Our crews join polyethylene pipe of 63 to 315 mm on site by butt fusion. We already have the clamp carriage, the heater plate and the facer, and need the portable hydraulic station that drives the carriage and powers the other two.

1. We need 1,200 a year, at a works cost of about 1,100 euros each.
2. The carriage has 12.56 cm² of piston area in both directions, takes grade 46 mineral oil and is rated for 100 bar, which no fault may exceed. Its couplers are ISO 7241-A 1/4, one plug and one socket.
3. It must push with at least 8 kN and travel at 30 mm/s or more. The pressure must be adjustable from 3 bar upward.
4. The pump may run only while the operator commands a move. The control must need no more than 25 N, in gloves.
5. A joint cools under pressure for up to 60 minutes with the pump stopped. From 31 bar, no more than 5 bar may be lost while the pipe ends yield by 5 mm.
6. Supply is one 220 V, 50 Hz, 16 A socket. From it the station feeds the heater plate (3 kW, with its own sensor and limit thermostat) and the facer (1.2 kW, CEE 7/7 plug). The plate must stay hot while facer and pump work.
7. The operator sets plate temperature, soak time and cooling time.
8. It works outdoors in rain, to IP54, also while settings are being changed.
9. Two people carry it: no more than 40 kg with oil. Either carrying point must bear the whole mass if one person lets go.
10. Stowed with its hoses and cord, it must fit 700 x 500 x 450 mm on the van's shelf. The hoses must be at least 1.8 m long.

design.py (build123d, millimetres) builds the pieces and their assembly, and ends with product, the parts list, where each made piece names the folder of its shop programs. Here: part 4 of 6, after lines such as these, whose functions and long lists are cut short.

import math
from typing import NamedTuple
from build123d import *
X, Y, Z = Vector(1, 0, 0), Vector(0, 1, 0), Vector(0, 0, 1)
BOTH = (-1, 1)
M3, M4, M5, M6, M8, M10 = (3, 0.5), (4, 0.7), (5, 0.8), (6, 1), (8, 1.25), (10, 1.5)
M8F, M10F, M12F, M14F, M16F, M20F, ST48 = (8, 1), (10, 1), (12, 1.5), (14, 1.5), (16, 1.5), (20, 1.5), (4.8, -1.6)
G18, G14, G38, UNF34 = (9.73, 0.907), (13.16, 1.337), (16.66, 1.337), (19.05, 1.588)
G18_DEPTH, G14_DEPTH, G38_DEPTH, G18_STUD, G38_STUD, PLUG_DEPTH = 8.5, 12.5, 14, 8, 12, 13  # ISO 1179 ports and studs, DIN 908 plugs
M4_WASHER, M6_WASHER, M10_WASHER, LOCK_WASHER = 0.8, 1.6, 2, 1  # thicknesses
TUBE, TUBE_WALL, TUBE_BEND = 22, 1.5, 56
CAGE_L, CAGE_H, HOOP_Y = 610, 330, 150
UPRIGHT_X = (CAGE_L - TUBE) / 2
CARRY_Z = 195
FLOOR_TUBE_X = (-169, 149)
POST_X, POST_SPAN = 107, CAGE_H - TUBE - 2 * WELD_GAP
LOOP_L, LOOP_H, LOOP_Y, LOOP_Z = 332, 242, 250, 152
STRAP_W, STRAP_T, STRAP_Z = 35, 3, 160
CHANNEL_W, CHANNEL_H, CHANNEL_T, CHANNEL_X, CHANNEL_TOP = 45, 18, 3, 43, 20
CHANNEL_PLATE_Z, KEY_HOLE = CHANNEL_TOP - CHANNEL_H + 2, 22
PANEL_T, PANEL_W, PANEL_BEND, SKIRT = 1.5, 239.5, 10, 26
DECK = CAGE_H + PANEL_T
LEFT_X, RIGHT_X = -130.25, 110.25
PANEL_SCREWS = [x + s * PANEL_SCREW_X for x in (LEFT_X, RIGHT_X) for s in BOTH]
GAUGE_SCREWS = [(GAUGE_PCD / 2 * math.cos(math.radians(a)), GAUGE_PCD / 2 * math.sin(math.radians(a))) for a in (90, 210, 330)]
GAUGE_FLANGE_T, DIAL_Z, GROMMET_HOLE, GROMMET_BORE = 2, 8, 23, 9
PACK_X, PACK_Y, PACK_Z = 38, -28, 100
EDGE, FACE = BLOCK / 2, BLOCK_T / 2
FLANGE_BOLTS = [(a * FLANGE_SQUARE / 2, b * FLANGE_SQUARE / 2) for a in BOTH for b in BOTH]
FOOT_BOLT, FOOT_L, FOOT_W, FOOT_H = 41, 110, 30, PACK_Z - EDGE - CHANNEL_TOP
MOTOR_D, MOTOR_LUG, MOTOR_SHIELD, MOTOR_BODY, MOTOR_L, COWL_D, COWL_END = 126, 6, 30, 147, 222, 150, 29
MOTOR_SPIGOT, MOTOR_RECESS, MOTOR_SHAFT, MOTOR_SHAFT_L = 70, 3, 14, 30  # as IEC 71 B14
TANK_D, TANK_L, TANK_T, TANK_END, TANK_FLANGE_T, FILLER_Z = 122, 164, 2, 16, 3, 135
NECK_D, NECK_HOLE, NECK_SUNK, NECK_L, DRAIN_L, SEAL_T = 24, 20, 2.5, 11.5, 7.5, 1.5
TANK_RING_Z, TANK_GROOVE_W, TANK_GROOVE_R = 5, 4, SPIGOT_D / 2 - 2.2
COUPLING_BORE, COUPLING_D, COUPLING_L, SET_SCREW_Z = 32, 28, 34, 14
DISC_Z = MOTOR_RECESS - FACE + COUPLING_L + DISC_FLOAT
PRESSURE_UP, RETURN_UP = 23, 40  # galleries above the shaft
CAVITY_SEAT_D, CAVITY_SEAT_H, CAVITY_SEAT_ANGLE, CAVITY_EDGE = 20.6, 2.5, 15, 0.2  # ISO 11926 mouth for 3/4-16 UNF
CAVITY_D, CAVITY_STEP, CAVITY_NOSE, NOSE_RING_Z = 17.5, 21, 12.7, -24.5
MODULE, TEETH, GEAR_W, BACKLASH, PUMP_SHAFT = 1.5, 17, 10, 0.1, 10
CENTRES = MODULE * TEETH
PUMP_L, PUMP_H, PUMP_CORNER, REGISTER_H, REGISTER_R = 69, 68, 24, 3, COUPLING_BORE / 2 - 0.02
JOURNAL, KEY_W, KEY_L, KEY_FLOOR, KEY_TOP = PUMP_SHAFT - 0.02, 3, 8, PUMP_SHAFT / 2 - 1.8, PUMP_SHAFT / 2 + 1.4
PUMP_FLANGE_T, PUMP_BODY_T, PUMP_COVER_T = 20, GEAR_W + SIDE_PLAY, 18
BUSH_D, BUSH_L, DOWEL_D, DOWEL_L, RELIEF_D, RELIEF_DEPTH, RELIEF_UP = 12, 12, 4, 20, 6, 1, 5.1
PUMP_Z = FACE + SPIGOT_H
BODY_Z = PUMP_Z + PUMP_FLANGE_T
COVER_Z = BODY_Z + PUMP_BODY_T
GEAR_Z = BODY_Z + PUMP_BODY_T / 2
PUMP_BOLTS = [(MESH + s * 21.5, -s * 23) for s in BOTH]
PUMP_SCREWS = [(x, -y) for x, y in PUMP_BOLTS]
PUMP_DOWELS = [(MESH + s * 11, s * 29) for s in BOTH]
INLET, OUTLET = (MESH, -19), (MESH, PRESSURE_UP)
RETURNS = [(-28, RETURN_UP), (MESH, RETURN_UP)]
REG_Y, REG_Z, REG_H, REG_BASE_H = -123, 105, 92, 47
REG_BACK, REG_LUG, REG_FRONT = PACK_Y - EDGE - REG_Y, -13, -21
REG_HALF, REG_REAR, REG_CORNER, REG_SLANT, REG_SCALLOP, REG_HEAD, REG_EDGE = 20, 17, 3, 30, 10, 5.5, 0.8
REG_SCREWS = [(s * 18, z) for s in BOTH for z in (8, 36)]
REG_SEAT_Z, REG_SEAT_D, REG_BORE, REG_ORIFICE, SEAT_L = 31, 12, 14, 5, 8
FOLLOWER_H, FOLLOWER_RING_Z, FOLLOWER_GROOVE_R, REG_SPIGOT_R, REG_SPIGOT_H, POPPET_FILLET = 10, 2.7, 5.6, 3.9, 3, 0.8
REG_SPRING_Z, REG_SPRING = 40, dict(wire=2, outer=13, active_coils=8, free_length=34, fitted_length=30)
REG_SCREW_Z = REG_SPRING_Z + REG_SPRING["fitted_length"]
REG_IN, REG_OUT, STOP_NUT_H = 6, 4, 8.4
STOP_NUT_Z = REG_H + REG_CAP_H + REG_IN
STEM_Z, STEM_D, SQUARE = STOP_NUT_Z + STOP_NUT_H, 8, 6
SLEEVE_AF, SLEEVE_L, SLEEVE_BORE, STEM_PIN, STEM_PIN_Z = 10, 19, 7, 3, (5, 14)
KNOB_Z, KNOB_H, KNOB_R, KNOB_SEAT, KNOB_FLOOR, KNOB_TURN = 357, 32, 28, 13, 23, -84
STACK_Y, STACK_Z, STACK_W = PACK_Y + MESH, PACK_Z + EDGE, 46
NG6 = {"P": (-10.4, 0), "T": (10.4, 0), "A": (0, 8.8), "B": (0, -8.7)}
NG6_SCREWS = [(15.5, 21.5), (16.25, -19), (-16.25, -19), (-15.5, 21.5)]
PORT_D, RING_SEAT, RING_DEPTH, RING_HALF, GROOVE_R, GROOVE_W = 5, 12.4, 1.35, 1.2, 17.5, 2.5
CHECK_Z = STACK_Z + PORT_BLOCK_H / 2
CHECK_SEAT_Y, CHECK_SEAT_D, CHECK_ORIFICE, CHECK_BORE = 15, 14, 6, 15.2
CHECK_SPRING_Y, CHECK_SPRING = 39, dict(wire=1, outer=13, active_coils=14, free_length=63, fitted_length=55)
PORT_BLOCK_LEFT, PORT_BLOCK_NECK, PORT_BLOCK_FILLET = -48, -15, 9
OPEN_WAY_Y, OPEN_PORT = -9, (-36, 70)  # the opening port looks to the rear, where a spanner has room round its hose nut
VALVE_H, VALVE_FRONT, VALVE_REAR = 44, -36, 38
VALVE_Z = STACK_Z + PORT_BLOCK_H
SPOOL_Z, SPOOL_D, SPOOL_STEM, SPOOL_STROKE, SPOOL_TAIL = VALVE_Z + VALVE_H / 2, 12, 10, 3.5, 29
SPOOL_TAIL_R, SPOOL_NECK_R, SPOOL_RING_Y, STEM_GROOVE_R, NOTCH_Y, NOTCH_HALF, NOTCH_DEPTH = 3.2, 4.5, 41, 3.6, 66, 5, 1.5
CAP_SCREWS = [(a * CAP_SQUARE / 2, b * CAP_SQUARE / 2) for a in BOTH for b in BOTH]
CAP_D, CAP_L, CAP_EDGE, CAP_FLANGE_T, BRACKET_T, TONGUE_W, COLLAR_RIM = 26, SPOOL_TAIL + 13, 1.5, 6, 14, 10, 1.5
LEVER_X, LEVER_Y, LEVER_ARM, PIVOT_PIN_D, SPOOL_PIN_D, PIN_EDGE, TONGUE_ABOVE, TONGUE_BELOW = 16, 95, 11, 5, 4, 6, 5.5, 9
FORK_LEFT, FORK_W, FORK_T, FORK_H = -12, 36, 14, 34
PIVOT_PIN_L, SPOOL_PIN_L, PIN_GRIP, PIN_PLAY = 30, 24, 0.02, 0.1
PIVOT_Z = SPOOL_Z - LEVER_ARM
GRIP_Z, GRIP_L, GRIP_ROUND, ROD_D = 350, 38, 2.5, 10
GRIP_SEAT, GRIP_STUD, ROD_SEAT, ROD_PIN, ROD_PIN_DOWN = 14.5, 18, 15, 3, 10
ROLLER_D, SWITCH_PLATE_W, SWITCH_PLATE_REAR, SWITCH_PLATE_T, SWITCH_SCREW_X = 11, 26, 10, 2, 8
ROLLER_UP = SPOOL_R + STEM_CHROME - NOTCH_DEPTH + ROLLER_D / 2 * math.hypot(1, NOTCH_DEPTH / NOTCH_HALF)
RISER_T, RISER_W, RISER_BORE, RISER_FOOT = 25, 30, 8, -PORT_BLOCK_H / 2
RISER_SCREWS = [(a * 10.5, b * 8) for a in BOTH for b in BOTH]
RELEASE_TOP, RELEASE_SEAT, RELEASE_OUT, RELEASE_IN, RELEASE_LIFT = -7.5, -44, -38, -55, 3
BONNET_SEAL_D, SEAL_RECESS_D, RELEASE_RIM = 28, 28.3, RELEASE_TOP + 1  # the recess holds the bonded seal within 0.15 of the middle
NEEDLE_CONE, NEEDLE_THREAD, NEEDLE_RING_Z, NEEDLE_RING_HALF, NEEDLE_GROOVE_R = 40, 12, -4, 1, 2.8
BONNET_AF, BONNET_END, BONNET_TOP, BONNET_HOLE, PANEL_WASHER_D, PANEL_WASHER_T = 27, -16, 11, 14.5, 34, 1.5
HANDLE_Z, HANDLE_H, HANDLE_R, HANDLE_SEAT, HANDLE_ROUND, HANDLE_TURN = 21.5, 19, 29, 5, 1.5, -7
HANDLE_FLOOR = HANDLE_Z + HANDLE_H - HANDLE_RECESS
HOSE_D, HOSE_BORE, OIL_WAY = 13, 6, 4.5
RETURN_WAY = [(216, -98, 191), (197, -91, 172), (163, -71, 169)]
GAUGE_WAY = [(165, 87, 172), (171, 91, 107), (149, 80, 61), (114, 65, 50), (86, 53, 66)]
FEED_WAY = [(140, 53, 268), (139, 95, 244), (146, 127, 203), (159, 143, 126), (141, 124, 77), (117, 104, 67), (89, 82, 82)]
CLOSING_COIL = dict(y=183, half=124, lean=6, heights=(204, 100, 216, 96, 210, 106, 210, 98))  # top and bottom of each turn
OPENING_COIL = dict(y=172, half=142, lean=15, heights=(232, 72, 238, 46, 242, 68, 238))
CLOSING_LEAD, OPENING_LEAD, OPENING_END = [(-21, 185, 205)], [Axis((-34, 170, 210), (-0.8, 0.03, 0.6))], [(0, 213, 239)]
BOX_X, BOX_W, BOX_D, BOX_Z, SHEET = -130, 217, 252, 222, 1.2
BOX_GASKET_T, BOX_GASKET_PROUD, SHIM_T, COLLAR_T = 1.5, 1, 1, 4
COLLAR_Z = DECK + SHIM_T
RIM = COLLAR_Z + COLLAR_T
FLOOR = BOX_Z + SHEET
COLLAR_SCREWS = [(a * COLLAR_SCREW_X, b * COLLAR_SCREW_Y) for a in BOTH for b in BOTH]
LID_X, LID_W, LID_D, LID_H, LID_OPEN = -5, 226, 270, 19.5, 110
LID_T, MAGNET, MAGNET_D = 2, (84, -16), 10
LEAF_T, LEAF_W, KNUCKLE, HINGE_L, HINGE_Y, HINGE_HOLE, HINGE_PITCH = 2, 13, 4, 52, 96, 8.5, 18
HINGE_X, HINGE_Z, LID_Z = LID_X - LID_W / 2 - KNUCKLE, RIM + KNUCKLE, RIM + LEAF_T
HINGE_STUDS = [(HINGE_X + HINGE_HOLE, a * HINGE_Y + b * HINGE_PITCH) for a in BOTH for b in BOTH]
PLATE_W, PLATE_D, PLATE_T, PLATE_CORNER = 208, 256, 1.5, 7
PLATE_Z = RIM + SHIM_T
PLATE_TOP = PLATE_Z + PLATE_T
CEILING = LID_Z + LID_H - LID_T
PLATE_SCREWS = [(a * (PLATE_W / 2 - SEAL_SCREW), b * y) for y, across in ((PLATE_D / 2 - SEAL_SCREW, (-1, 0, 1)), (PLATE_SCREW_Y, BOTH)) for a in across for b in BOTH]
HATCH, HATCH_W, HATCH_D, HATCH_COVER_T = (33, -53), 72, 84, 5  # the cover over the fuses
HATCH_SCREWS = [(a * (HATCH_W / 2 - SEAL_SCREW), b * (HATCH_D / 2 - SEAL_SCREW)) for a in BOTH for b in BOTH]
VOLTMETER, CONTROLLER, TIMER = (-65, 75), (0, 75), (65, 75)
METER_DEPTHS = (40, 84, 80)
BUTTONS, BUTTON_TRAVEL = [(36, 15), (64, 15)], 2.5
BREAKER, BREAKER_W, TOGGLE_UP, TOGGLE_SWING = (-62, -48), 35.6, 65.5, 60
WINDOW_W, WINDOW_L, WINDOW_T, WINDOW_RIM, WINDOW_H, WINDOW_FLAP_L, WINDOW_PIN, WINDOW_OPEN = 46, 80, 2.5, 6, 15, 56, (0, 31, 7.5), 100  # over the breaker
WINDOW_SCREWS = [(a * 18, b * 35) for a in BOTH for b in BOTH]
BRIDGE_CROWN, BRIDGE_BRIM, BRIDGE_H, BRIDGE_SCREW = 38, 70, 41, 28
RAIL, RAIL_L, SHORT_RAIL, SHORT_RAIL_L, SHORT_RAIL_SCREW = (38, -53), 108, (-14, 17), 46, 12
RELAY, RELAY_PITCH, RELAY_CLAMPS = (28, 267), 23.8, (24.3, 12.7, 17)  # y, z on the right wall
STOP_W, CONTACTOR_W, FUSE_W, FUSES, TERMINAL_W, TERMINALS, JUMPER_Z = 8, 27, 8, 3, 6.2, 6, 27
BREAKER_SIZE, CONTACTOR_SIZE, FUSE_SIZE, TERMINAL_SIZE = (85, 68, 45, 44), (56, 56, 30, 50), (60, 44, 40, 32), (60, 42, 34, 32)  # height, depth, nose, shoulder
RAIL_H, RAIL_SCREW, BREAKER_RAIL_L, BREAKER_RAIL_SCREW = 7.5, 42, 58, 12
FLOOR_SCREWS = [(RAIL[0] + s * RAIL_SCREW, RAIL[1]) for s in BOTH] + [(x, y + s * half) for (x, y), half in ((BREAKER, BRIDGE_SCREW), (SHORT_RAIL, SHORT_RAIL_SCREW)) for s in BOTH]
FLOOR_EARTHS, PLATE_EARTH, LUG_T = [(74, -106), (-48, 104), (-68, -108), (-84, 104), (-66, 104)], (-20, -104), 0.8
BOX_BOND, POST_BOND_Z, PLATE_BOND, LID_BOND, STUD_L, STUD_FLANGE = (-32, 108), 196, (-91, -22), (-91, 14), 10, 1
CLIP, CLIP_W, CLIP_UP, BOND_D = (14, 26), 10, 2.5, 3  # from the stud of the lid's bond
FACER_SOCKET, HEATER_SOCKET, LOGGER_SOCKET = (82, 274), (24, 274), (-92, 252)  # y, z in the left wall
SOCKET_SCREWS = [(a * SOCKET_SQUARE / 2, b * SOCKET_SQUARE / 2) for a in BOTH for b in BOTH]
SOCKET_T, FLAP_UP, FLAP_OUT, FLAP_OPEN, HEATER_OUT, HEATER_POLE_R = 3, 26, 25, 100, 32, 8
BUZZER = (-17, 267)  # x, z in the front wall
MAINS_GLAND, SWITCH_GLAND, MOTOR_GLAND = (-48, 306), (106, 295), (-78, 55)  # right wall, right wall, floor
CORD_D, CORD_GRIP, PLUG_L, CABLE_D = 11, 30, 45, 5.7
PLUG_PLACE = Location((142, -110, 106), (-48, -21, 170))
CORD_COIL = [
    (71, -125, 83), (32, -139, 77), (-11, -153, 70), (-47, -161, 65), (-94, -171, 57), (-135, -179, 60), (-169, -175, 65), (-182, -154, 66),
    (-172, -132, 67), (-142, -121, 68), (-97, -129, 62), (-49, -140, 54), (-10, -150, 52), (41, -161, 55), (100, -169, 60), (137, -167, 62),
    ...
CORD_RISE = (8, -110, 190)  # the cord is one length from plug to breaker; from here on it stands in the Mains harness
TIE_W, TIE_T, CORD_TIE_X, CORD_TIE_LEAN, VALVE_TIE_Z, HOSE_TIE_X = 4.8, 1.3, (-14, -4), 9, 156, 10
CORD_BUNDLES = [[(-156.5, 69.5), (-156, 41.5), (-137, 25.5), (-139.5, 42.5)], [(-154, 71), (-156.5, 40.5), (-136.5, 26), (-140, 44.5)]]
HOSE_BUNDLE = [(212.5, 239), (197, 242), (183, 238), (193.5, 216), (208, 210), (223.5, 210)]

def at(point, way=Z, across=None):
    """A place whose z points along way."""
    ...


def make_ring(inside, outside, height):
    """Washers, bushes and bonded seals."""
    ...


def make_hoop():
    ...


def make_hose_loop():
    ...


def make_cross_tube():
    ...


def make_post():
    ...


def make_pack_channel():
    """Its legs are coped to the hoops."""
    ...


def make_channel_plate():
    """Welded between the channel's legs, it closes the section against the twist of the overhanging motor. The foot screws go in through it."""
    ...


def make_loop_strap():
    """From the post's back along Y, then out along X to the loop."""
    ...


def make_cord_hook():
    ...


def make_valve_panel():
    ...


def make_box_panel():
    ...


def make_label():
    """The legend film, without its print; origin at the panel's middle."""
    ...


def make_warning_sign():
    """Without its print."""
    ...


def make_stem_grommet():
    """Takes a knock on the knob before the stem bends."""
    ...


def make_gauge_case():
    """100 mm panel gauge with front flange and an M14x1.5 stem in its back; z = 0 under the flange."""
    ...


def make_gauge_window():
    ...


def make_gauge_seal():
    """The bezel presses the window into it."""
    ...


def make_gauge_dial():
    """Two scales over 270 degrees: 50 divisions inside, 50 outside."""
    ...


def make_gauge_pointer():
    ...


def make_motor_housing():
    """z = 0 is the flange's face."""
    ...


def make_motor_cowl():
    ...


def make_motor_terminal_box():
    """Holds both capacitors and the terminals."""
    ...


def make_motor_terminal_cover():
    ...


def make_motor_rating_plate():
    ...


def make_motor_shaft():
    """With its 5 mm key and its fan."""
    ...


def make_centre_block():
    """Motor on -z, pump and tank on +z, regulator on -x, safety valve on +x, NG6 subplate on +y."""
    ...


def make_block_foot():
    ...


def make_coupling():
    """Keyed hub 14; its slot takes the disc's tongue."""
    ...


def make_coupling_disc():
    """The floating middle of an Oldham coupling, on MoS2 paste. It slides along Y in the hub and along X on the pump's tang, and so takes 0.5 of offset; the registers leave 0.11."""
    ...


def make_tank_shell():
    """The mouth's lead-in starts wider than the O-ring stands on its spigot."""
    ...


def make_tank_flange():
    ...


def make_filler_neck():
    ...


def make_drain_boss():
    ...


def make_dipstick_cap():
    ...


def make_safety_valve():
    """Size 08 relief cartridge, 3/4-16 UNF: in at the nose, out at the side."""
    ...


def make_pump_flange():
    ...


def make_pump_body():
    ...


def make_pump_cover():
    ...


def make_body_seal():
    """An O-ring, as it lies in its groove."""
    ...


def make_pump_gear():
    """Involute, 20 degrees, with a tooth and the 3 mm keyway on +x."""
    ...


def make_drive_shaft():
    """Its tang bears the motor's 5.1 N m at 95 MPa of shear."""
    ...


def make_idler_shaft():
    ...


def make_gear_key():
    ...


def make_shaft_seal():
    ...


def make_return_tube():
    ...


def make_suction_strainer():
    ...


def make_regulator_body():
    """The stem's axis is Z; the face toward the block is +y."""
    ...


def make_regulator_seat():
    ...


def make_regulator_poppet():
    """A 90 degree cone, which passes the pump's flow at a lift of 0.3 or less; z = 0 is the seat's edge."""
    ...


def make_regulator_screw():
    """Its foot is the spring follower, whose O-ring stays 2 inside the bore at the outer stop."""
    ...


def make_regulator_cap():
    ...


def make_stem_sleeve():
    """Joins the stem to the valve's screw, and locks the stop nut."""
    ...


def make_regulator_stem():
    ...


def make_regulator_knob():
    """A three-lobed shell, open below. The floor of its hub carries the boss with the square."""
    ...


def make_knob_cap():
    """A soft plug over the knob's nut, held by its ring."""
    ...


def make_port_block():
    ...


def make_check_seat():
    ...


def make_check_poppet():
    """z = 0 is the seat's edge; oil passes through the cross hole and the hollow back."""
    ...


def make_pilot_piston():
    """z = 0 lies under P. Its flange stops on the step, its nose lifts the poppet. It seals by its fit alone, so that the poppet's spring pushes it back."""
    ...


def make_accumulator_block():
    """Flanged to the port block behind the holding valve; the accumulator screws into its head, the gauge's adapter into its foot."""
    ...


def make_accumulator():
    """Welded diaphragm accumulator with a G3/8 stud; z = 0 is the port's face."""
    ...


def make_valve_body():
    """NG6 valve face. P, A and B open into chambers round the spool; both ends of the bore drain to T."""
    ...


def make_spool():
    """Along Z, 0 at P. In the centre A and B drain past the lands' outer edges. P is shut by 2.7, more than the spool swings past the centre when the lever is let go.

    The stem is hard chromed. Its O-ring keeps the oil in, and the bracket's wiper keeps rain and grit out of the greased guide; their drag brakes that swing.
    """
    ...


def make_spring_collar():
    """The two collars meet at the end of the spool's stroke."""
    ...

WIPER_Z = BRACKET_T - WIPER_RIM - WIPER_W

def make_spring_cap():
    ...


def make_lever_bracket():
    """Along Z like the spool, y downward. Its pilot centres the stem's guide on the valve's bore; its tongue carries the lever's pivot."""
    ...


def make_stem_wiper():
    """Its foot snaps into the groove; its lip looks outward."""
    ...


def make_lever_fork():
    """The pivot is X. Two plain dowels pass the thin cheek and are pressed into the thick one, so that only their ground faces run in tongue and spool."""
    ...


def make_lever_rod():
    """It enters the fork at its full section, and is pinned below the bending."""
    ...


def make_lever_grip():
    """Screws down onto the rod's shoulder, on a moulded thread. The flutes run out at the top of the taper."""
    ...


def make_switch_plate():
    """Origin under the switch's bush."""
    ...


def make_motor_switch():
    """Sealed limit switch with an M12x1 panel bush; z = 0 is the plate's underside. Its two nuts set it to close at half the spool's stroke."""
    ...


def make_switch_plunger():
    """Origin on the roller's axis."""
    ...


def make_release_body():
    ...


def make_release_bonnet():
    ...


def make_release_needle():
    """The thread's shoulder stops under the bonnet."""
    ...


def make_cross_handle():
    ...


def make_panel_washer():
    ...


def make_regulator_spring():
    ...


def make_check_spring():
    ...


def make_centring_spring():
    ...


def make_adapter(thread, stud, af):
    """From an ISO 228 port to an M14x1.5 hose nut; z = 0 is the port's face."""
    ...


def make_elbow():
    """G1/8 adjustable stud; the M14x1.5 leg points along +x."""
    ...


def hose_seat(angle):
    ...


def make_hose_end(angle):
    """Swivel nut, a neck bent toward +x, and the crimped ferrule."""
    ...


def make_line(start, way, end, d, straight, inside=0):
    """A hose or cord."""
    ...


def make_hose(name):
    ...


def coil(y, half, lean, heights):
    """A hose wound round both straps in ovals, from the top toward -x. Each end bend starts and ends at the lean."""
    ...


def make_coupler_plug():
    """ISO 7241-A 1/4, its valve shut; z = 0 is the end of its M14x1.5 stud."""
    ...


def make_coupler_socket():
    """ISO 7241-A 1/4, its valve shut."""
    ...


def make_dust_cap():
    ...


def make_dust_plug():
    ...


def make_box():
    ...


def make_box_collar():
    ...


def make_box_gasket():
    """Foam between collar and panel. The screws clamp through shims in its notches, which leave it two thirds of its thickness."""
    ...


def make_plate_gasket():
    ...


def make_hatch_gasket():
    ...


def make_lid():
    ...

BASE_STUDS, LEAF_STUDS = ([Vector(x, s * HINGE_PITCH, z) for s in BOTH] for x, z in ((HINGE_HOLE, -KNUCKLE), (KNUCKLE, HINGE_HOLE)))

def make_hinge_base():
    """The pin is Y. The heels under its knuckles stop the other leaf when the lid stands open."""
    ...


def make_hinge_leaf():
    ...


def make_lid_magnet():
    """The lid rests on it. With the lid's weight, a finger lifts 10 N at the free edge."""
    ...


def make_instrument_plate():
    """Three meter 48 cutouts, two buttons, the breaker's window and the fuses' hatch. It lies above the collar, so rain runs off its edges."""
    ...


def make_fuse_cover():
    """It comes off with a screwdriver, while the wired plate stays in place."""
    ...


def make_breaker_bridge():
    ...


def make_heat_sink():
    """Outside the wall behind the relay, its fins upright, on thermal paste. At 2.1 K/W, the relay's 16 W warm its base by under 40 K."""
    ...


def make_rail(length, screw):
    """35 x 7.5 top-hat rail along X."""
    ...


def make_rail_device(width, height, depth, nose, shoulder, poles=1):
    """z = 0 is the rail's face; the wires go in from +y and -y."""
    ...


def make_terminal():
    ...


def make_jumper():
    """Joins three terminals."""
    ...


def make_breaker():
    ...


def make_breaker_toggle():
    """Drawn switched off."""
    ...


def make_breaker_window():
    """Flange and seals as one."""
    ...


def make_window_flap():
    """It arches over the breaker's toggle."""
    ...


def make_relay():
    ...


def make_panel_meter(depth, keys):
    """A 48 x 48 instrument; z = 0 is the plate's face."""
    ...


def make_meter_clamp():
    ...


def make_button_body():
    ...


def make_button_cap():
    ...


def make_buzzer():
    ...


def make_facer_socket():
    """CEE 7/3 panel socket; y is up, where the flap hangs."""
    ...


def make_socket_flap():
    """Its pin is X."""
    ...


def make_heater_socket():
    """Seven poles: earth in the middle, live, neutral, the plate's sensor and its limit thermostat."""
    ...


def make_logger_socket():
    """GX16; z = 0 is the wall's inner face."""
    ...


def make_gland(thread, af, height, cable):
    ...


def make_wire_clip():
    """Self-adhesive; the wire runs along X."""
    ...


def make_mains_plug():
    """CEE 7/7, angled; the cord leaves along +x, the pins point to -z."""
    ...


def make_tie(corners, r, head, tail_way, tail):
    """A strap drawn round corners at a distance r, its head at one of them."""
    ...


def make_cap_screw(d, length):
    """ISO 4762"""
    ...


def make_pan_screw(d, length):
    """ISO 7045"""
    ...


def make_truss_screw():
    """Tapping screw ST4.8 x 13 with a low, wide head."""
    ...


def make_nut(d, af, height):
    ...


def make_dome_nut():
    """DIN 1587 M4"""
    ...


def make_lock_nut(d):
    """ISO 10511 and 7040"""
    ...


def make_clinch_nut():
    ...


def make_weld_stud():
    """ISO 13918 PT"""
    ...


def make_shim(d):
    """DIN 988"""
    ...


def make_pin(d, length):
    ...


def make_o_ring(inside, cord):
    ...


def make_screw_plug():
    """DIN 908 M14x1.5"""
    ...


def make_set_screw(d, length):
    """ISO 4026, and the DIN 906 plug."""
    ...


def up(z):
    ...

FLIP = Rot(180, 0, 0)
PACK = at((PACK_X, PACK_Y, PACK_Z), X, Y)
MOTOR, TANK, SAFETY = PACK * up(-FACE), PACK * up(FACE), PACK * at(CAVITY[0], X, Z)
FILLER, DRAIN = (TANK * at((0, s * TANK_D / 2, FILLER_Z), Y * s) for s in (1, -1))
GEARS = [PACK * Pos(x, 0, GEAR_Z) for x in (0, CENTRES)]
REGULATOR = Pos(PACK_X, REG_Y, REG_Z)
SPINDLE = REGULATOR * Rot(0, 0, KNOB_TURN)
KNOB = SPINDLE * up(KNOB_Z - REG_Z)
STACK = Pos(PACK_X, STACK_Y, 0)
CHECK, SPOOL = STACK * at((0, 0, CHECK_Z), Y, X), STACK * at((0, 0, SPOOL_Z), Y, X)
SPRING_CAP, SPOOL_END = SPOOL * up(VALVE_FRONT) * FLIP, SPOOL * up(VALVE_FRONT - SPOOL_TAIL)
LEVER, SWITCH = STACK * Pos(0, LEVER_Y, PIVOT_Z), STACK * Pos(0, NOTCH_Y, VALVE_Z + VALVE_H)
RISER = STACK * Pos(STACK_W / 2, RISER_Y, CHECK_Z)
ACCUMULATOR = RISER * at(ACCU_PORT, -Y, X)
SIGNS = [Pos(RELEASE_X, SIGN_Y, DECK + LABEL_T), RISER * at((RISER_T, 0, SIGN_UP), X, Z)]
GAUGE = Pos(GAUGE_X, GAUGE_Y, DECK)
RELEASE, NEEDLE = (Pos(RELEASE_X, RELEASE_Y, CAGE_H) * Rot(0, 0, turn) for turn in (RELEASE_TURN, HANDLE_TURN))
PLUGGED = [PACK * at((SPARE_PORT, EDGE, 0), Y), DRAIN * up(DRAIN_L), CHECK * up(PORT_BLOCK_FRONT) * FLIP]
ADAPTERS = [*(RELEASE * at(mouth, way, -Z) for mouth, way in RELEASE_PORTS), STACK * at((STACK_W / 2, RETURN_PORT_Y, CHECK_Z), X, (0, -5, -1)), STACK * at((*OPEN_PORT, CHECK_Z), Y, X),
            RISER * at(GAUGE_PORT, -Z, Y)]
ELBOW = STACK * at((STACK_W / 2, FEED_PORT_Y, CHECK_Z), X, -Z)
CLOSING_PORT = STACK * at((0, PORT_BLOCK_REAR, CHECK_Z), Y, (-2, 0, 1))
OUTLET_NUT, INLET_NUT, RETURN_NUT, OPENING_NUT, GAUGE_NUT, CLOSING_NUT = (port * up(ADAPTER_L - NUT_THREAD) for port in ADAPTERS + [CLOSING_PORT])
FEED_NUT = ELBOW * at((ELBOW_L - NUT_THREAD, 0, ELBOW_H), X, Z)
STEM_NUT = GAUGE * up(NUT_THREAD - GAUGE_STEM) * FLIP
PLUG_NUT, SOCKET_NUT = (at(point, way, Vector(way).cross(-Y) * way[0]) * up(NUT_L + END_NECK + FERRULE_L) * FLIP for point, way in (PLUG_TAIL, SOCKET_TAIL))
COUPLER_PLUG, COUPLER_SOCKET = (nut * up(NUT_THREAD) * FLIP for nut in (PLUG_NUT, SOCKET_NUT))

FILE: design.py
HOSES = {
    "Gauge": (STEM_NUT * hose_seat(0), GAUGE_WAY, GAUGE_NUT * hose_seat(0)),
    "Feed": (INLET_NUT * hose_seat(0), FEED_WAY, FEED_NUT * hose_seat(0)),
    "Return": (OUTLET_NUT * hose_seat(90), RETURN_WAY, RETURN_NUT * hose_seat(45)),
    "Closing": (CLOSING_NUT * hose_seat(45), CLOSING_LEAD + coil(**CLOSING_COIL), SOCKET_NUT * hose_seat(0)),
    "Opening": (OPENING_NUT * hose_seat(0), OPENING_LEAD + coil(**OPENING_COIL) + OPENING_END, PLUG_NUT * hose_seat(0)),
}

BOX = Pos(BOX_X, 0, 0)
HINGES = [BOX * Pos(HINGE_X, s * HINGE_Y, HINGE_Z) for s in BOTH]
FACER_OUTLET, HEATER_OUTLET, LOGGER_OUTLET = (BOX * at((-BOX_W / 2, y, z), -X, -Y) for y, z in (FACER_SOCKET, HEATER_SOCKET, LOGGER_SOCKET))
MAINS_ENTRY, SWITCH_ENTRY = (BOX * at((BOX_W / 2, y, z), X, Y) for y, z in (MAINS_GLAND, SWITCH_GLAND))
MOTOR_ENTRY, BUZZER_HOLE = BOX * Pos(*MOTOR_GLAND, BOX_Z) * FLIP, BOX * at((BUZZER[0], -BOX_D / 2, BUZZER[1]), -Y, X)
BEHIND = up(-SHEET) * FLIP
FLOOR_RAIL, BREAKER_RAIL, HEATER_RAIL = BOX * Pos(*RAIL, FLOOR), BOX * Pos(*BREAKER, FLOOR + BRIDGE_H), BOX * at((*SHORT_RAIL, FLOOR), Z, Y)
TOGGLE, FLAP = BREAKER_RAIL * up(RAIL_H + TOGGLE_UP), FACER_OUTLET * Pos(0, FLAP_UP, FLAP_OUT)
SINK = BOX * at((BOX_W / 2, *RELAY), X, Z)
WINDOW, FUSE_HATCH = (BOX * Pos(*place, PLATE_TOP) for place in (BREAKER, HATCH))
METERS = [BOX * Pos(*place, PLATE_TOP) for place in (VOLTMETER, CONTROLLER, TIMER)]
PUSHES = [BOX * Pos(*place, PLATE_TOP) for place in BUTTONS]
CORD_TIES = [Pos(x, 0, 0) * Rot(0, -CORD_TIE_LEAN, 0) * at((0, 0, 0), X, Y) for x in CORD_TIE_X]
EARTHS = [*((BOX * at((x, y, BOX_Z), Z, X if y < 0 else -Y), SHEET) for x, y in FLOOR_EARTHS), (BOX * at((*PLATE_EARTH, PLATE_TOP), -Z, -X), PLATE_T)]  # each lug leaves along x
BONDS = [BOX * at((*BOX_BOND, BOX_Z), -Z, X), at((-POST_X, HOOP_Y - TUBE / 2, POST_BOND_Z), -Y, -X), BOX * at((*PLATE_BOND, PLATE_TOP), Z, Y), BOX * at((*LID_BOND, CEILING), -Z, Y)]
BOND_CLIPS = [at(place.position + Vector(CLIP), Plane(place).z_dir, X) for place in BONDS[2:]]


def row(rail, widths):
    """The places of devices that stand side by side in the middle of a rail."""
    return [rail * Pos(sum(widths[:k]) + (width - sum(widths)) / 2, 0, RAIL_H) for k, width in enumerate(widths)]


FLOOR_ROW = row(FLOOR_RAIL, [STOP_W, CONTACTOR_W] + FUSES * [FUSE_W] + TERMINALS * [TERMINAL_W] + [STOP_W])
CONTACTOR, FUSE_ROW, TERMINAL_ROW = FLOOR_ROW[1], FLOOR_ROW[2:2 + FUSES], FLOOR_ROW[2 + FUSES:-1]
BREAKER_ROW, HEATER_ROW = row(BREAKER_RAIL, [STOP_W, BREAKER_W, STOP_W]), row(HEATER_RAIL, [STOP_W, CONTACTOR_W, STOP_W])


if __name__ == "__main__":
    hoop, cross_tube, post, strap, hook = make_hoop(), make_cross_tube(), make_post(), make_loop_strap(), make_cord_hook()
    gear, key, bush, return_tube, collar = make_pump_gear(), make_gear_key(), make_ring(PUMP_SHAFT + 0.02, BUSH_D, BUSH_L), make_return_tube(), make_spring_collar()
    adapter, straight_end, half_bent_end, taper_plug = make_adapter(G18, G18_STUD, 17), make_hose_end(0), make_hose_end(45), make_set_screw(8, 8)
    port_ring, wide_ring, plug, plug_seal = make_o_ring(9, 1.8), make_o_ring(33.5, 1.8), make_screw_plug(), make_ring(14.7, 22, SEAL_T)
    lock_nut3, lock_nut4, clinch_nut, nut5 = make_lock_nut(3), make_lock_nut(4), make_clinch_nut(), make_nut(5, 8, 4.7)
    washer4, washer6, lock_washer = make_ring(4.3, 9, M4_WASHER), make_ring(6.4, 12, M6_WASHER), make_ring(5.3, 10, LOCK_WASHER)
    pan4x6, pan4x8, cap4x8, tapping_screw = make_pan_screw(4, 6), make_pan_screw(4, 8), make_cap_screw(4, 8), make_truss_screw()
    hinge_base, hinge_leaf, meter_clamp, button_body, button_cap = make_hinge_base(), make_hinge_leaf(), make_meter_clamp(), make_button_body(), make_button_cap()
    terminal, fuse, end_stop, small_gland = make_terminal(), make_rail_device(FUSE_W, *FUSE_SIZE), make_rail_device(STOP_W, 44, 28, 20, 18, 0), make_gland(M12F, 15, 21, CABLE_D)
    contactor, shim4, pan3x10 = make_rail_device(CONTACTOR_W, *CONTACTOR_SIZE, 3), make_shim(M4[0]), make_pan_screw(3, 10)
    sockets = [outlet * Pos(x, y) for outlet in (FACER_OUTLET, HEATER_OUTLET) for x, y in SOCKET_SCREWS]

    assembly = Compound(children=[
        *[Pos(0, s * HOOP_Y, CAGE_H / 2) * hoop for s in BOTH],  # Hoop
        *[at((x, 0, TUBE / 2), Y, X) * cross_tube for x in FLOOR_TUBE_X] + [at((s * UPRIGHT_X, 0, CARRY_Z), Y, Z) * cross_tube for s in BOTH],  # Cross tube
        Pos(CHANNEL_X, 0, CHANNEL_TOP) * make_pack_channel(),  # Pack channel-1

        Pos(CHANNEL_X, 0, CHANNEL_PLATE_Z) * make_channel_plate(),  # Channel plate-1
        *[Pos(s * POST_X, HOOP_Y, (TUBE + POST_SPAN) / 2) * post for s in BOTH],  # Post
        *[at((s * POST_X, HOOP_Y + TUBE / 2, STRAP_Z), Z * s, X * s) * strap for s in BOTH],  # Loop strap
        Pos(0, LOOP_Y, LOOP_Z) * make_hose_loop(),  # Hose loop-1
        *[at((x, -HOOP_Y, TUBE), Z, X * s) * hook for x, s in zip(FLOOR_TUBE_X, BOTH)],  # Cord hook

        Pos(PACK_X, PACK_Y, CHANNEL_TOP) * make_block_foot(),  # Block foot-1
        *[Pos(PACK_X, PACK_Y + s * FOOT_BOLT, CHANNEL_TOP - CHANNEL_T - M10_WASHER) * make_ring(10.5, 20, M10_WASHER) for s in BOTH],  # Foot washer
        *[Pos(PACK_X, PACK_Y + s * FOOT_BOLT, CHANNEL_TOP - CHANNEL_T - M10_WASHER) * FLIP * make_cap_screw(10, 35) for s in BOTH],  # Foot screw
        PACK * make_centre_block(),  # Centre block-1
        SAFETY * make_safety_valve(),  # Safety valve-1
        SAFETY * up(-CAVITY_SEAT_H / 2) * make_o_ring(16.4, 2.2),  # Cartridge O-ring-1
        SAFETY * up(NOSE_RING_Z) * make_o_ring(9.5, 1.8),  # Nose O-ring-1
        *[place * plug_seal for place in PLUGGED],  # Plug seal
        *[place * up(SEAL_T) * plug for place in PLUGGED],  # Screw plug
        MOTOR * make_motor_housing(),  # Motor housing-1
        MOTOR * make_motor_cowl(),  # Motor cowl-1
        MOTOR * make_motor_terminal_box(),  # Motor terminal box-1
        MOTOR * make_motor_terminal_cover(),  # Motor terminal cover-1
        MOTOR * make_motor_rating_plate(),  # Motor rating plate-1
        MOTOR * make_motor_shaft(),  # Motor shaft-1
        *[MOTOR * Pos(x, y, -MOTOR_LUG) * FLIP * washer6 for x, y in FLANGE_BOLTS],  # Motor washer
        *[MOTOR * Pos(x, y, -MOTOR_LUG - M6_WASHER) * FLIP * make_cap_screw(6, 20) for x, y in FLANGE_BOLTS],  # Motor screw
        MOTOR * up(MOTOR_RECESS) * make_coupling(),  # Coupling-1
        MOTOR * at((-MOTOR_SHAFT / 2 - 6, 0, MOTOR_RECESS + SET_SCREW_Z), -X) * make_set_screw(4, 6),  # Coupling screw-1
        PACK * up(DISC_Z) * make_coupling_disc(),  # Coupling disc-1
        TANK * make_tank_shell(),  # Tank shell-1
        TANK * make_tank_flange(),  # Tank flange-1
        FILLER * make_filler_neck(),  # Filler neck-1
        FILLER * up(NECK_L) * make_ring(M16F[0], 22, SEAL_T),  # Filler seal-1
        FILLER * up(NECK_L + SEAL_T - 0.25) * make_dipstick_cap(),  # Dipstick cap-1
        DRAIN * make_drain_boss(),  # Drain boss-1
        TANK * up(TANK_RING_Z) * make_o_ring(114, 3),  # Tank O-ring-1
        *[TANK * Pos(x, y, TANK_FLANGE_T) * washer6 for x, y in FLANGE_BOLTS],  # Tank washer
        *[TANK * Pos(x, y, TANK_FLANGE_T + M6_WASHER) * make_cap_screw(6, 16) for x, y in FLANGE_BOLTS],  # Tank screw

        PACK * up(PUMP_Z) * make_pump_flange(),  # Pump flange-1
        PACK * up(BODY_Z) * make_pump_body(),  # Pump body-1
        PACK * up(COVER_Z) * make_pump_cover(),  # Pump cover-1
        *[PACK * Pos(x, 0, z) * bush for z in (BODY_Z - BUSH_L, COVER_Z) for x in (0, CENTRES)],  # Pump bush
        PACK * up(PUMP_Z - REGISTER_H) * make_shaft_seal(),  # Shaft seal-1
        GEARS[0] * make_drive_shaft(),  # Drive shaft-1
        GEARS[1] * make_idler_shaft(),  # Idler shaft-1
        *[place * gear for place in GEARS],  # Pump gear
        *[place * Pos(KEY_FLOOR, 0, 0) * key for place in GEARS],  # Gear key
        *[PACK * Pos(x, y, GEAR_Z - DOWEL_L / 2) * make_pin(DOWEL_D, DOWEL_L) for x, y in PUMP_DOWELS],  # Pump dowel
        *[PACK * Pos(x, y, COVER_Z + PUMP_COVER_T) * make_cap_screw(6, 40) for x, y in PUMP_SCREWS],  # Pump screw
        *[PACK * Pos(x, y, COVER_Z + PUMP_COVER_T) * make_cap_screw(6, 60) for x, y in PUMP_BOLTS],  # Pump bolt
        PACK * up(PUMP_Z + RING_DEPTH / 2) * wide_ring,  # Pump O-ring-1
        PACK * Pos(*OUTLET, PUMP_Z + RING_DEPTH / 2) * port_ring,  # Outlet O-ring-1
        *[PACK * up(z) * make_body_seal() for z in (BODY_Z - RING_DEPTH / 2, COVER_Z + RING_DEPTH / 2)],  # Body O-ring
        PACK * Pos(*INLET, COVER_Z + PUMP_COVER_T) * make_suction_strainer(),  # Suction strainer-1
        *[PACK * Pos(x, y, PUMP_Z) * return_tube for x, y in RETURNS],  # Return tube

        REGULATOR * make_regulator_body(),  # Regulator body-1
        REGULATOR * up(REG_SEAT_Z - SEAT_L) * make_regulator_seat(),  # Regulator seat-1
        REGULATOR * up(REG_SEAT_Z) * make_regulator_poppet(),  # Regulator poppet-1
        REGULATOR * up(REG_SPRING_Z) * make_regulator_spring(),  # Regulator spring-1
        SPINDLE * up(REG_SCREW_Z) * make_regulator_screw(),  # Regulator screw-1
        SPINDLE * up(REG_SCREW_Z + FOLLOWER_RING_Z) * make_o_ring(11, 1.8),  # Follower O-ring-1
        REGULATOR * up(REG_H) * Rot(0, 0, 30) * make_regulator_cap(),  # Regulator cap-1
        SPINDLE * up(STOP_NUT_Z) * make_nut(10, 16, STOP_NUT_H),  # Stop nut-1
        SPINDLE * up(STEM_Z) * make_regulator_stem(),  # Regulator stem-1
        SPINDLE * up(STEM_Z) * make_stem_sleeve(),  # Stem sleeve-1
        *[SPINDLE * at((-SLEEVE_AF / 2, 0, STEM_Z + z), X) * make_pin(STEM_PIN, SLEEVE_AF) for z in STEM_PIN_Z],  # Stem pin
        KNOB * make_regulator_knob(),  # Regulator knob-1
        KNOB * up(KNOB_FLOOR) * make_lock_nut(5),  # Knob nut-1
        KNOB * up(KNOB_FLOOR) * make_knob_cap(),  # Knob cap-1
        *[PACK * at((-EDGE - RING_DEPTH / 2, y, 0), X) * port_ring for y in (PRESSURE_UP, RETURN_UP)],  # Regulator O-ring
        *[REGULATOR * at((x, REG_LUG + REG_HEAD, z), -Y) * make_cap_screw(5, 45) for x, z in REG_SCREWS],  # Regulator bolt

        STACK * up(STACK_Z) * make_port_block(),  # Port block-1
        *[STACK * Pos(*NG6[port], STACK_Z + RING_DEPTH / 2) * port_ring for port in "PT"],  # Block O-ring
        CHECK * up(CHECK_SEAT_Y) * make_check_seat(),  # Check seat-1
        CHECK * up(CHECK_SEAT_Y + SEAT_L) * make_check_poppet(),  # Check poppet-1
        CHECK * up(CHECK_SPRING_Y) * make_check_spring(),  # Check spring-1
        CHECK * make_pilot_piston(),  # Pilot piston-1
        STACK * at((PORT_BLOCK_LEFT, OPEN_WAY_Y, CHECK_Z), -X) * taper_plug,  # Taper plug-2
        RISER * make_accumulator_block(),  # Accumulator block-1
        RISER * at(X * (RING_DEPTH / 2), X) * port_ring,  # Accumulator O-ring-1
        *[RISER * at((RISER_T, y, z), X) * make_cap_screw(5, 35) for y, z in RISER_SCREWS],  # Accumulator screw
        ACCUMULATOR * make_accumulator(),  # Accumulator-1
        STACK * up(VALVE_Z) * make_valve_body(),  # Valve body-1
        *[STACK * Pos(*NG6[port], VALVE_Z + RING_DEPTH / 2) * port_ring for port in "PTAB"],  # Valve O-ring
        *[STACK * Pos(x, y, VALVE_Z + VALVE_H) * make_cap_screw(5, 90) for x, y in NG6_SCREWS],  # Valve bolt
        STACK * at((-STACK_W / 2, 0, SPOOL_Z), -X) * taper_plug,  # Taper plug-1
        SPOOL * make_spool(),  # Spool-1
        SPOOL * up(SPOOL_RING_Y) * make_o_ring(7, 1.8),  # Spool O-ring-1
        *[place * collar for place in (SPRING_CAP, SPOOL_END)],  # Spring collar
        SPOOL_END * up(COLLAR_RIM) * make_centring_spring(),  # Centring spring-1
        SPOOL_END * FLIP * washer4,  # Spool washer-1
        SPOOL_END * FLIP * up(M4_WASHER) * cap4x8,  # Spool screw-1
        SPRING_CAP * make_spring_cap(),  # Spring cap-1
        *[SPRING_CAP * Pos(x, y, CAP_FLANGE_T) * make_cap_screw(4, 12) for x, y in CAP_SCREWS],  # Cap screw
        *[SPOOL * up(y) * wide_ring for y in (VALVE_FRONT - RING_DEPTH / 2, VALVE_REAR + RING_DEPTH / 2)],  # End O-ring
        SPOOL * up(VALVE_REAR) * make_lever_bracket(),  # Lever bracket-1
        SPOOL * up(VALVE_REAR + WIPER_Z) * make_stem_wiper(),  # Stem wiper-1
        *[SPOOL * Pos(x, y, VALVE_REAR + BRACKET_T) * make_cap_screw(4, 20) for x, y in CAP_SCREWS],  # Bracket screw
        LEVER * make_lever_fork(),  # Lever fork-1
        LEVER * at((FORK_LEFT, 0, 0), X) * make_pin(PIVOT_PIN_D, PIVOT_PIN_L),  # Pivot pin-1
        LEVER * at((FORK_LEFT, 0, LEVER_ARM), X) * make_pin(SPOOL_PIN_D, SPOOL_PIN_L),  # Spool pin-1
        LEVER * Pos(LEVER_X, 0, FORK_H) * make_lever_rod(),  # Lever rod-1
        LEVER * at((LEVER_X, -FORK_T / 2, FORK_H - ROD_PIN_DOWN), Y) * make_pin(ROD_PIN, FORK_T),  # Rod pin-1
        LEVER * Pos(LEVER_X, 0, GRIP_Z - PIVOT_Z) * make_lever_grip(),  # Lever grip-1
        SWITCH * make_switch_plate(),  # Switch plate-1
        *[STACK * Pos(s * SWITCH_SCREW_X, VALVE_REAR + BRACKET_T / 2, VALVE_Z + VALVE_H + SWITCH_PLATE_T) * cap4x8 for s in BOTH],  # Switch plate screw
        SWITCH * make_motor_switch(),  # Motor switch-1
        SWITCH * FLIP * make_nut(12, 14, 3),  # Switch nut-1
        STACK * Pos(0, NOTCH_Y, SPOOL_Z + ROLLER_UP) * make_switch_plunger(),  # Switch plunger-1

        Pos(RIGHT_X, 0, CAGE_H) * make_valve_panel(),  # Valve panel-1
        Pos(LEFT_X, 0, CAGE_H) * make_box_panel(),  # Box panel-1
        *[Pos(x, s * HOOP_Y, DECK) * tapping_screw for x in PANEL_SCREWS for s in BOTH],  # Panel screw
        Pos(RIGHT_X, 0, DECK) * make_label(),  # Label-1
        *[place * make_warning_sign() for place in SIGNS],  # Warning sign
        Pos(PACK_X, REG_Y, CAGE_H) * make_stem_grommet(),  # Stem grommet-1
        GAUGE * make_gauge_case(),  # Gauge case-1
        GAUGE * up(DIAL_Z) * make_gauge_dial(),  # Gauge dial-1
        GAUGE * up(DIAL_Z) * Rot(0, 0, 225) * make_gauge_pointer(),  # Gauge pointer-1
        GAUGE * make_gauge_window(),  # Gauge window-1
        GAUGE * make_gauge_seal(),  # Gauge seal-1
        *[GAUGE * Pos(x, y, GAUGE_FLANGE_T) * washer4 for x, y in GAUGE_SCREWS],  # Gauge washer
        *[GAUGE * Pos(x, y, GAUGE_FLANGE_T + M4_WASHER) * cap4x8 for x, y in GAUGE_SCREWS],  # Gauge screw
        *[GAUGE * Pos(x, y, -PANEL_T) * FLIP * clinch_nut for x, y in GAUGE_SCREWS],  # Gauge nut
        RELEASE * make_release_body(),  # Release body-1
        RELEASE * up(RELEASE_TOP) * make_ring(20.7, BONNET_SEAL_D, SEAL_T),  # Bonnet seal-1
        RELEASE * make_release_bonnet(),  # Release bonnet-1
        NEEDLE * make_release_needle(),  # Release needle-1
        NEEDLE * up(NEEDLE_RING_Z) * make_o_ring(5.5, 1.5),  # Needle O-ring-1
        RELEASE * up(PANEL_T) * make_panel_washer(),  # Panel washer-1
        RELEASE * up(PANEL_T + PANEL_WASHER_T) * Rot(0, 0, 30) * make_nut(M14F[0], 21, 7),  # Panel nut-1
        NEEDLE * up(HANDLE_Z) * make_cross_handle(),  # Cross handle-1
        NEEDLE * up(HANDLE_FLOOR) * washer4,  # Handle washer-1
        NEEDLE * up(HANDLE_FLOOR + M4_WASHER) * make_dome_nut(),  # Dome nut-1

        *[port * adapter for port in ADAPTERS],  # Adapter
        ELBOW * make_elbow(),  # Elbow-1
        CLOSING_PORT * make_adapter(G38, G38_STUD, 22),  # Closing adapter-1
        *[nut * straight_end for nut in (STEM_NUT, GAUGE_NUT, INLET_NUT, FEED_NUT, OPENING_NUT, PLUG_NUT, SOCKET_NUT)],  # Straight hose end
        *[nut * half_bent_end for nut in (RETURN_NUT, CLOSING_NUT)],  # Half bent hose end
        OUTLET_NUT * make_hose_end(90),  # Bent hose end-1
        Pos() * make_hose("Gauge"),  # Gauge hose-1
        Pos() * make_hose("Feed"),  # Feed hose-1
        Pos() * make_hose("Return"),  # Return hose-1
        Pos() * make_hose("Closing"),  # Closing hose-1
        Pos() * make_hose("Opening"),  # Opening hose-1
        COUPLER_PLUG * make_coupler_plug(),  # Coupler plug-1
        COUPLER_PLUG * make_dust_cap(),  # Dust cap-1
        COUPLER_SOCKET * make_coupler_socket(),  # Coupler socket-1
        COUPLER_SOCKET * make_dust_plug(),  # Dust plug-1
        at((HOSE_TIE_X, 0, 0), X, Y) * make_tie(HOSE_BUNDLE, HOSE_D / 2, 0, 70, 50),  # Hose tie-1

        BOX * up(BOX_Z) * make_box(),  # Box-1
        BOX * up(COLLAR_Z) * make_box_collar(),  # Box collar-1
        BOX * up(DECK) * make_box_gasket(),  # Box gasket-1
        *[BOX * Pos(x, y, DECK) * shim4 for x, y in COLLAR_SCREWS],  # Collar shim
        *[BOX * Pos(x, y, DECK) * make_shim(M3[0]) for x, y in HINGE_STUDS],  # Hinge shim
        *[BOX * Pos(x, y, CAGE_H) * FLIP * make_ring(4.3, 8, LOCK_WASHER) for x, y in COLLAR_SCREWS],  # Collar washer
        *[BOX * Pos(x, y, CAGE_H - LOCK_WASHER) * FLIP * pan4x8 for x, y in COLLAR_SCREWS],  # Collar screw
        BOX * Pos(LID_X, 0, LID_Z + LID_H) * FLIP * make_lid(),  # Lid-1
        *[place * hinge_base for place in HINGES],  # Hinge base
        *[place * hinge_leaf for place in HINGES],  # Hinge leaf
        *[BOX * Pos(x, y, CAGE_H) * FLIP * lock_nut3 for x, y in HINGE_STUDS],  # Hinge nut
        *[place * at(root + X * LID_T, X, Z) * lock_nut3 for place in HINGES for root in LEAF_STUDS],  # Lid nut
        BOX * up(RIM) * make_plate_gasket(),  # Plate gasket-1
        *[BOX * Pos(x, y, RIM) * shim4 for x, y in PLATE_SCREWS],  # Plate shim
        BOX * up(PLATE_Z) * make_instrument_plate(),  # Instrument plate-1
        BOX * Pos(*MAGNET, PLATE_TOP) * make_lid_magnet(),  # Lid magnet-1
        BOX * Pos(*MAGNET, PLATE_Z) * FLIP * pan4x6,  # Magnet screw-1
        *[BOX * Pos(x, y, PLATE_TOP) * washer4 for x, y in PLATE_SCREWS],  # Plate washer
        *[BOX * Pos(x, y, PLATE_TOP + M4_WASHER) * pan4x8 for x, y in PLATE_SCREWS],  # Plate screw
        FUSE_HATCH * make_hatch_gasket(),  # Hatch gasket-1
        *[FUSE_HATCH * Pos(x, y) * shim4 for x, y in HATCH_SCREWS],  # Hatch shim
        FUSE_HATCH * up(SHIM_T) * make_fuse_cover(),  # Fuse cover-1
        *[FUSE_HATCH * Pos(x, y, -PLATE_T) * FLIP * clinch_nut for x, y in HATCH_SCREWS],  # Hatch nut
        *[FUSE_HATCH * Pos(x, y, SHIM_T + HATCH_COVER_T) * washer4 for x, y in HATCH_SCREWS],  # Hatch washer
        *[FUSE_HATCH * Pos(x, y, SHIM_T + HATCH_COVER_T + M4_WASHER) * make_pan_screw(4, 12) for x, y in HATCH_SCREWS],  # Hatch screw
        WINDOW * make_breaker_window(),  # Breaker window-1
        WINDOW * make_window_flap(),  # Window flap-1
        *[WINDOW * Pos(x, y, WINDOW_T) * pan3x10 for x, y in WINDOW_SCREWS],  # Window screw
        *[WINDOW * Pos(x, y, -PLATE_T) * FLIP * lock_nut3 for x, y in WINDOW_SCREWS],  # Window nut
        METERS[0] * make_panel_meter(METER_DEPTHS[0], 0),  # Voltmeter-1
        METERS[1] * make_panel_meter(METER_DEPTHS[1], 4),  # Temperature controller-1
        METERS[2] * make_panel_meter(METER_DEPTHS[2], 4),  # Timer-1
        *[place * up(-PLATE_T) * meter_clamp for place in METERS],  # Meter clamp
        *[place * button_body for place in PUSHES],  # Button body
        *[place * button_cap for place in PUSHES],  # Button cap
        *[place * up(-PLATE_T) * FLIP * make_nut(19, 22, 3) for place in PUSHES],  # Button nut
        BOX * Pos(*BREAKER, FLOOR) * make_breaker_bridge(),  # Breaker bridge-1
        BREAKER_RAIL * make_rail(BREAKER_RAIL_L, BREAKER_RAIL_SCREW),  # Breaker rail-1
        *[BREAKER_RAIL * Pos(s * BREAKER_RAIL_SCREW, 0, 1) * pan4x8 for s in BOTH],  # Rail screw
        *[BREAKER_RAIL * Pos(s * BREAKER_RAIL_SCREW, 0, -PLATE_T) * FLIP * lock_nut4 for s in BOTH],  # Rail nut
        BREAKER_ROW[1] * make_breaker(),  # Breaker-1
        TOGGLE * make_breaker_toggle(),  # Breaker toggle-1
        FLOOR_RAIL * make_rail(RAIL_L, RAIL_SCREW),  # Floor rail-1
        HEATER_RAIL * make_rail(SHORT_RAIL_L, SHORT_RAIL_SCREW),  # Heater rail-1

        *[place * contactor for place in (CONTACTOR, HEATER_ROW[1])],  # Contactor
        FUSE_ROW[0] * fuse,  # Facer fuse-1
        FUSE_ROW[1] * fuse,  # Control fuse-1
        FUSE_ROW[2] * fuse,  # Pump fuse-1
        *[place * terminal for place in TERMINAL_ROW],  # Terminal
        *[place * make_jumper() for place in TERMINAL_ROW[1::3]],  # Jumper
        *[places[k] * end_stop for places in (FLOOR_ROW, BREAKER_ROW, HEATER_ROW) for k in (0, -1)],  # End stop
        *[BOX * Pos(x, y, BOX_Z) * FLIP * pan4x8 for x, y in FLOOR_SCREWS],  # Floor screw
        *[BOX * Pos(x, y, FLOOR + t) * lock_nut4 for (x, y), t in zip(FLOOR_SCREWS, (1, 1, PLATE_T, PLATE_T, 1, 1))],  # Floor nut
        SINK * make_heat_sink(),  # Heat sink-1
        SINK * BEHIND * make_relay(),  # Solid state relay-1
        *[SINK * BEHIND * Pos(s * RELAY_PITCH, 0, 3) * make_pan_screw(4, 10) for s in BOTH],  # Relay screw
        *[place * make_pin(M5[0], STUD_L) for place, _ in EARTHS],  # Earth stud
        *[place * up(t) * lock_washer for place, t in EARTHS],  # Earth washer
        *[place * up(t + LOCK_WASHER + LUG_T) * nut5 for place, t in EARTHS],  # Earth nut
        *[place * make_weld_stud() for place in BONDS],  # Bond stud
        *[place * up(STUD_FLANGE) * lock_washer for place in BONDS],  # Bond washer
        *[place * up(STUD_FLANGE + LOCK_WASHER + LUG_T) * nut5 for place in BONDS],  # Bond nut
        *[place * make_wire_clip() for place in BOND_CLIPS],  # Cable clip
        FACER_OUTLET * make_facer_socket(),  # Facer socket-1
        FLAP * make_socket_flap(),  # Socket flap-1
        HEATER_OUTLET * make_heater_socket(),  # Heater socket-1
        *[place * up(SOCKET_T) * pan3x10 for place in sockets],  # Socket screw
        *[place * BEHIND * lock_nut3 for place in sockets],  # Socket nut
        LOGGER_OUTLET * up(-SHEET) * make_logger_socket(),  # Logger socket-1
        LOGGER_OUTLET * make_nut(16, 18, 2),  # Logger nut-1
        BUZZER_HOLE * make_buzzer(),  # Buzzer-1
        BUZZER_HOLE * BEHIND * make_nut(22, 27, 6),  # Buzzer nut-1
        MAINS_ENTRY * make_gland(M20F, 25, 27, CORD_D),  # Mains gland-1
        MAINS_ENTRY * BEHIND * make_nut(M20F[0], 26, 5),  # Mains gland nut-1
        *[place * small_gland for place in (SWITCH_ENTRY, MOTOR_ENTRY)],  # Gland
        *[place * BEHIND * make_nut(M12F[0], 17, 5) for place in (SWITCH_ENTRY, MOTOR_ENTRY)],  # Gland nut
        Pos() * make_line(PLUG_PLACE * at((PLUG_L - CORD_GRIP + 1, 0, 0), X), CORD_COIL, at(CORD_RISE, -Z), CORD_D, CORD_GRIP),  # Mains cord-1
        PLUG_PLACE * make_mains_plug(),  # Mains plug-1
        CORD_TIES[0] * make_tie(CORD_BUNDLES[0], CORD_D / 2, 2, -20, 6),  # Short cord tie-1
        CORD_TIES[1] * make_tie(CORD_BUNDLES[1], CORD_D / 2, 0, 60, 52),  # Long cord tie-1
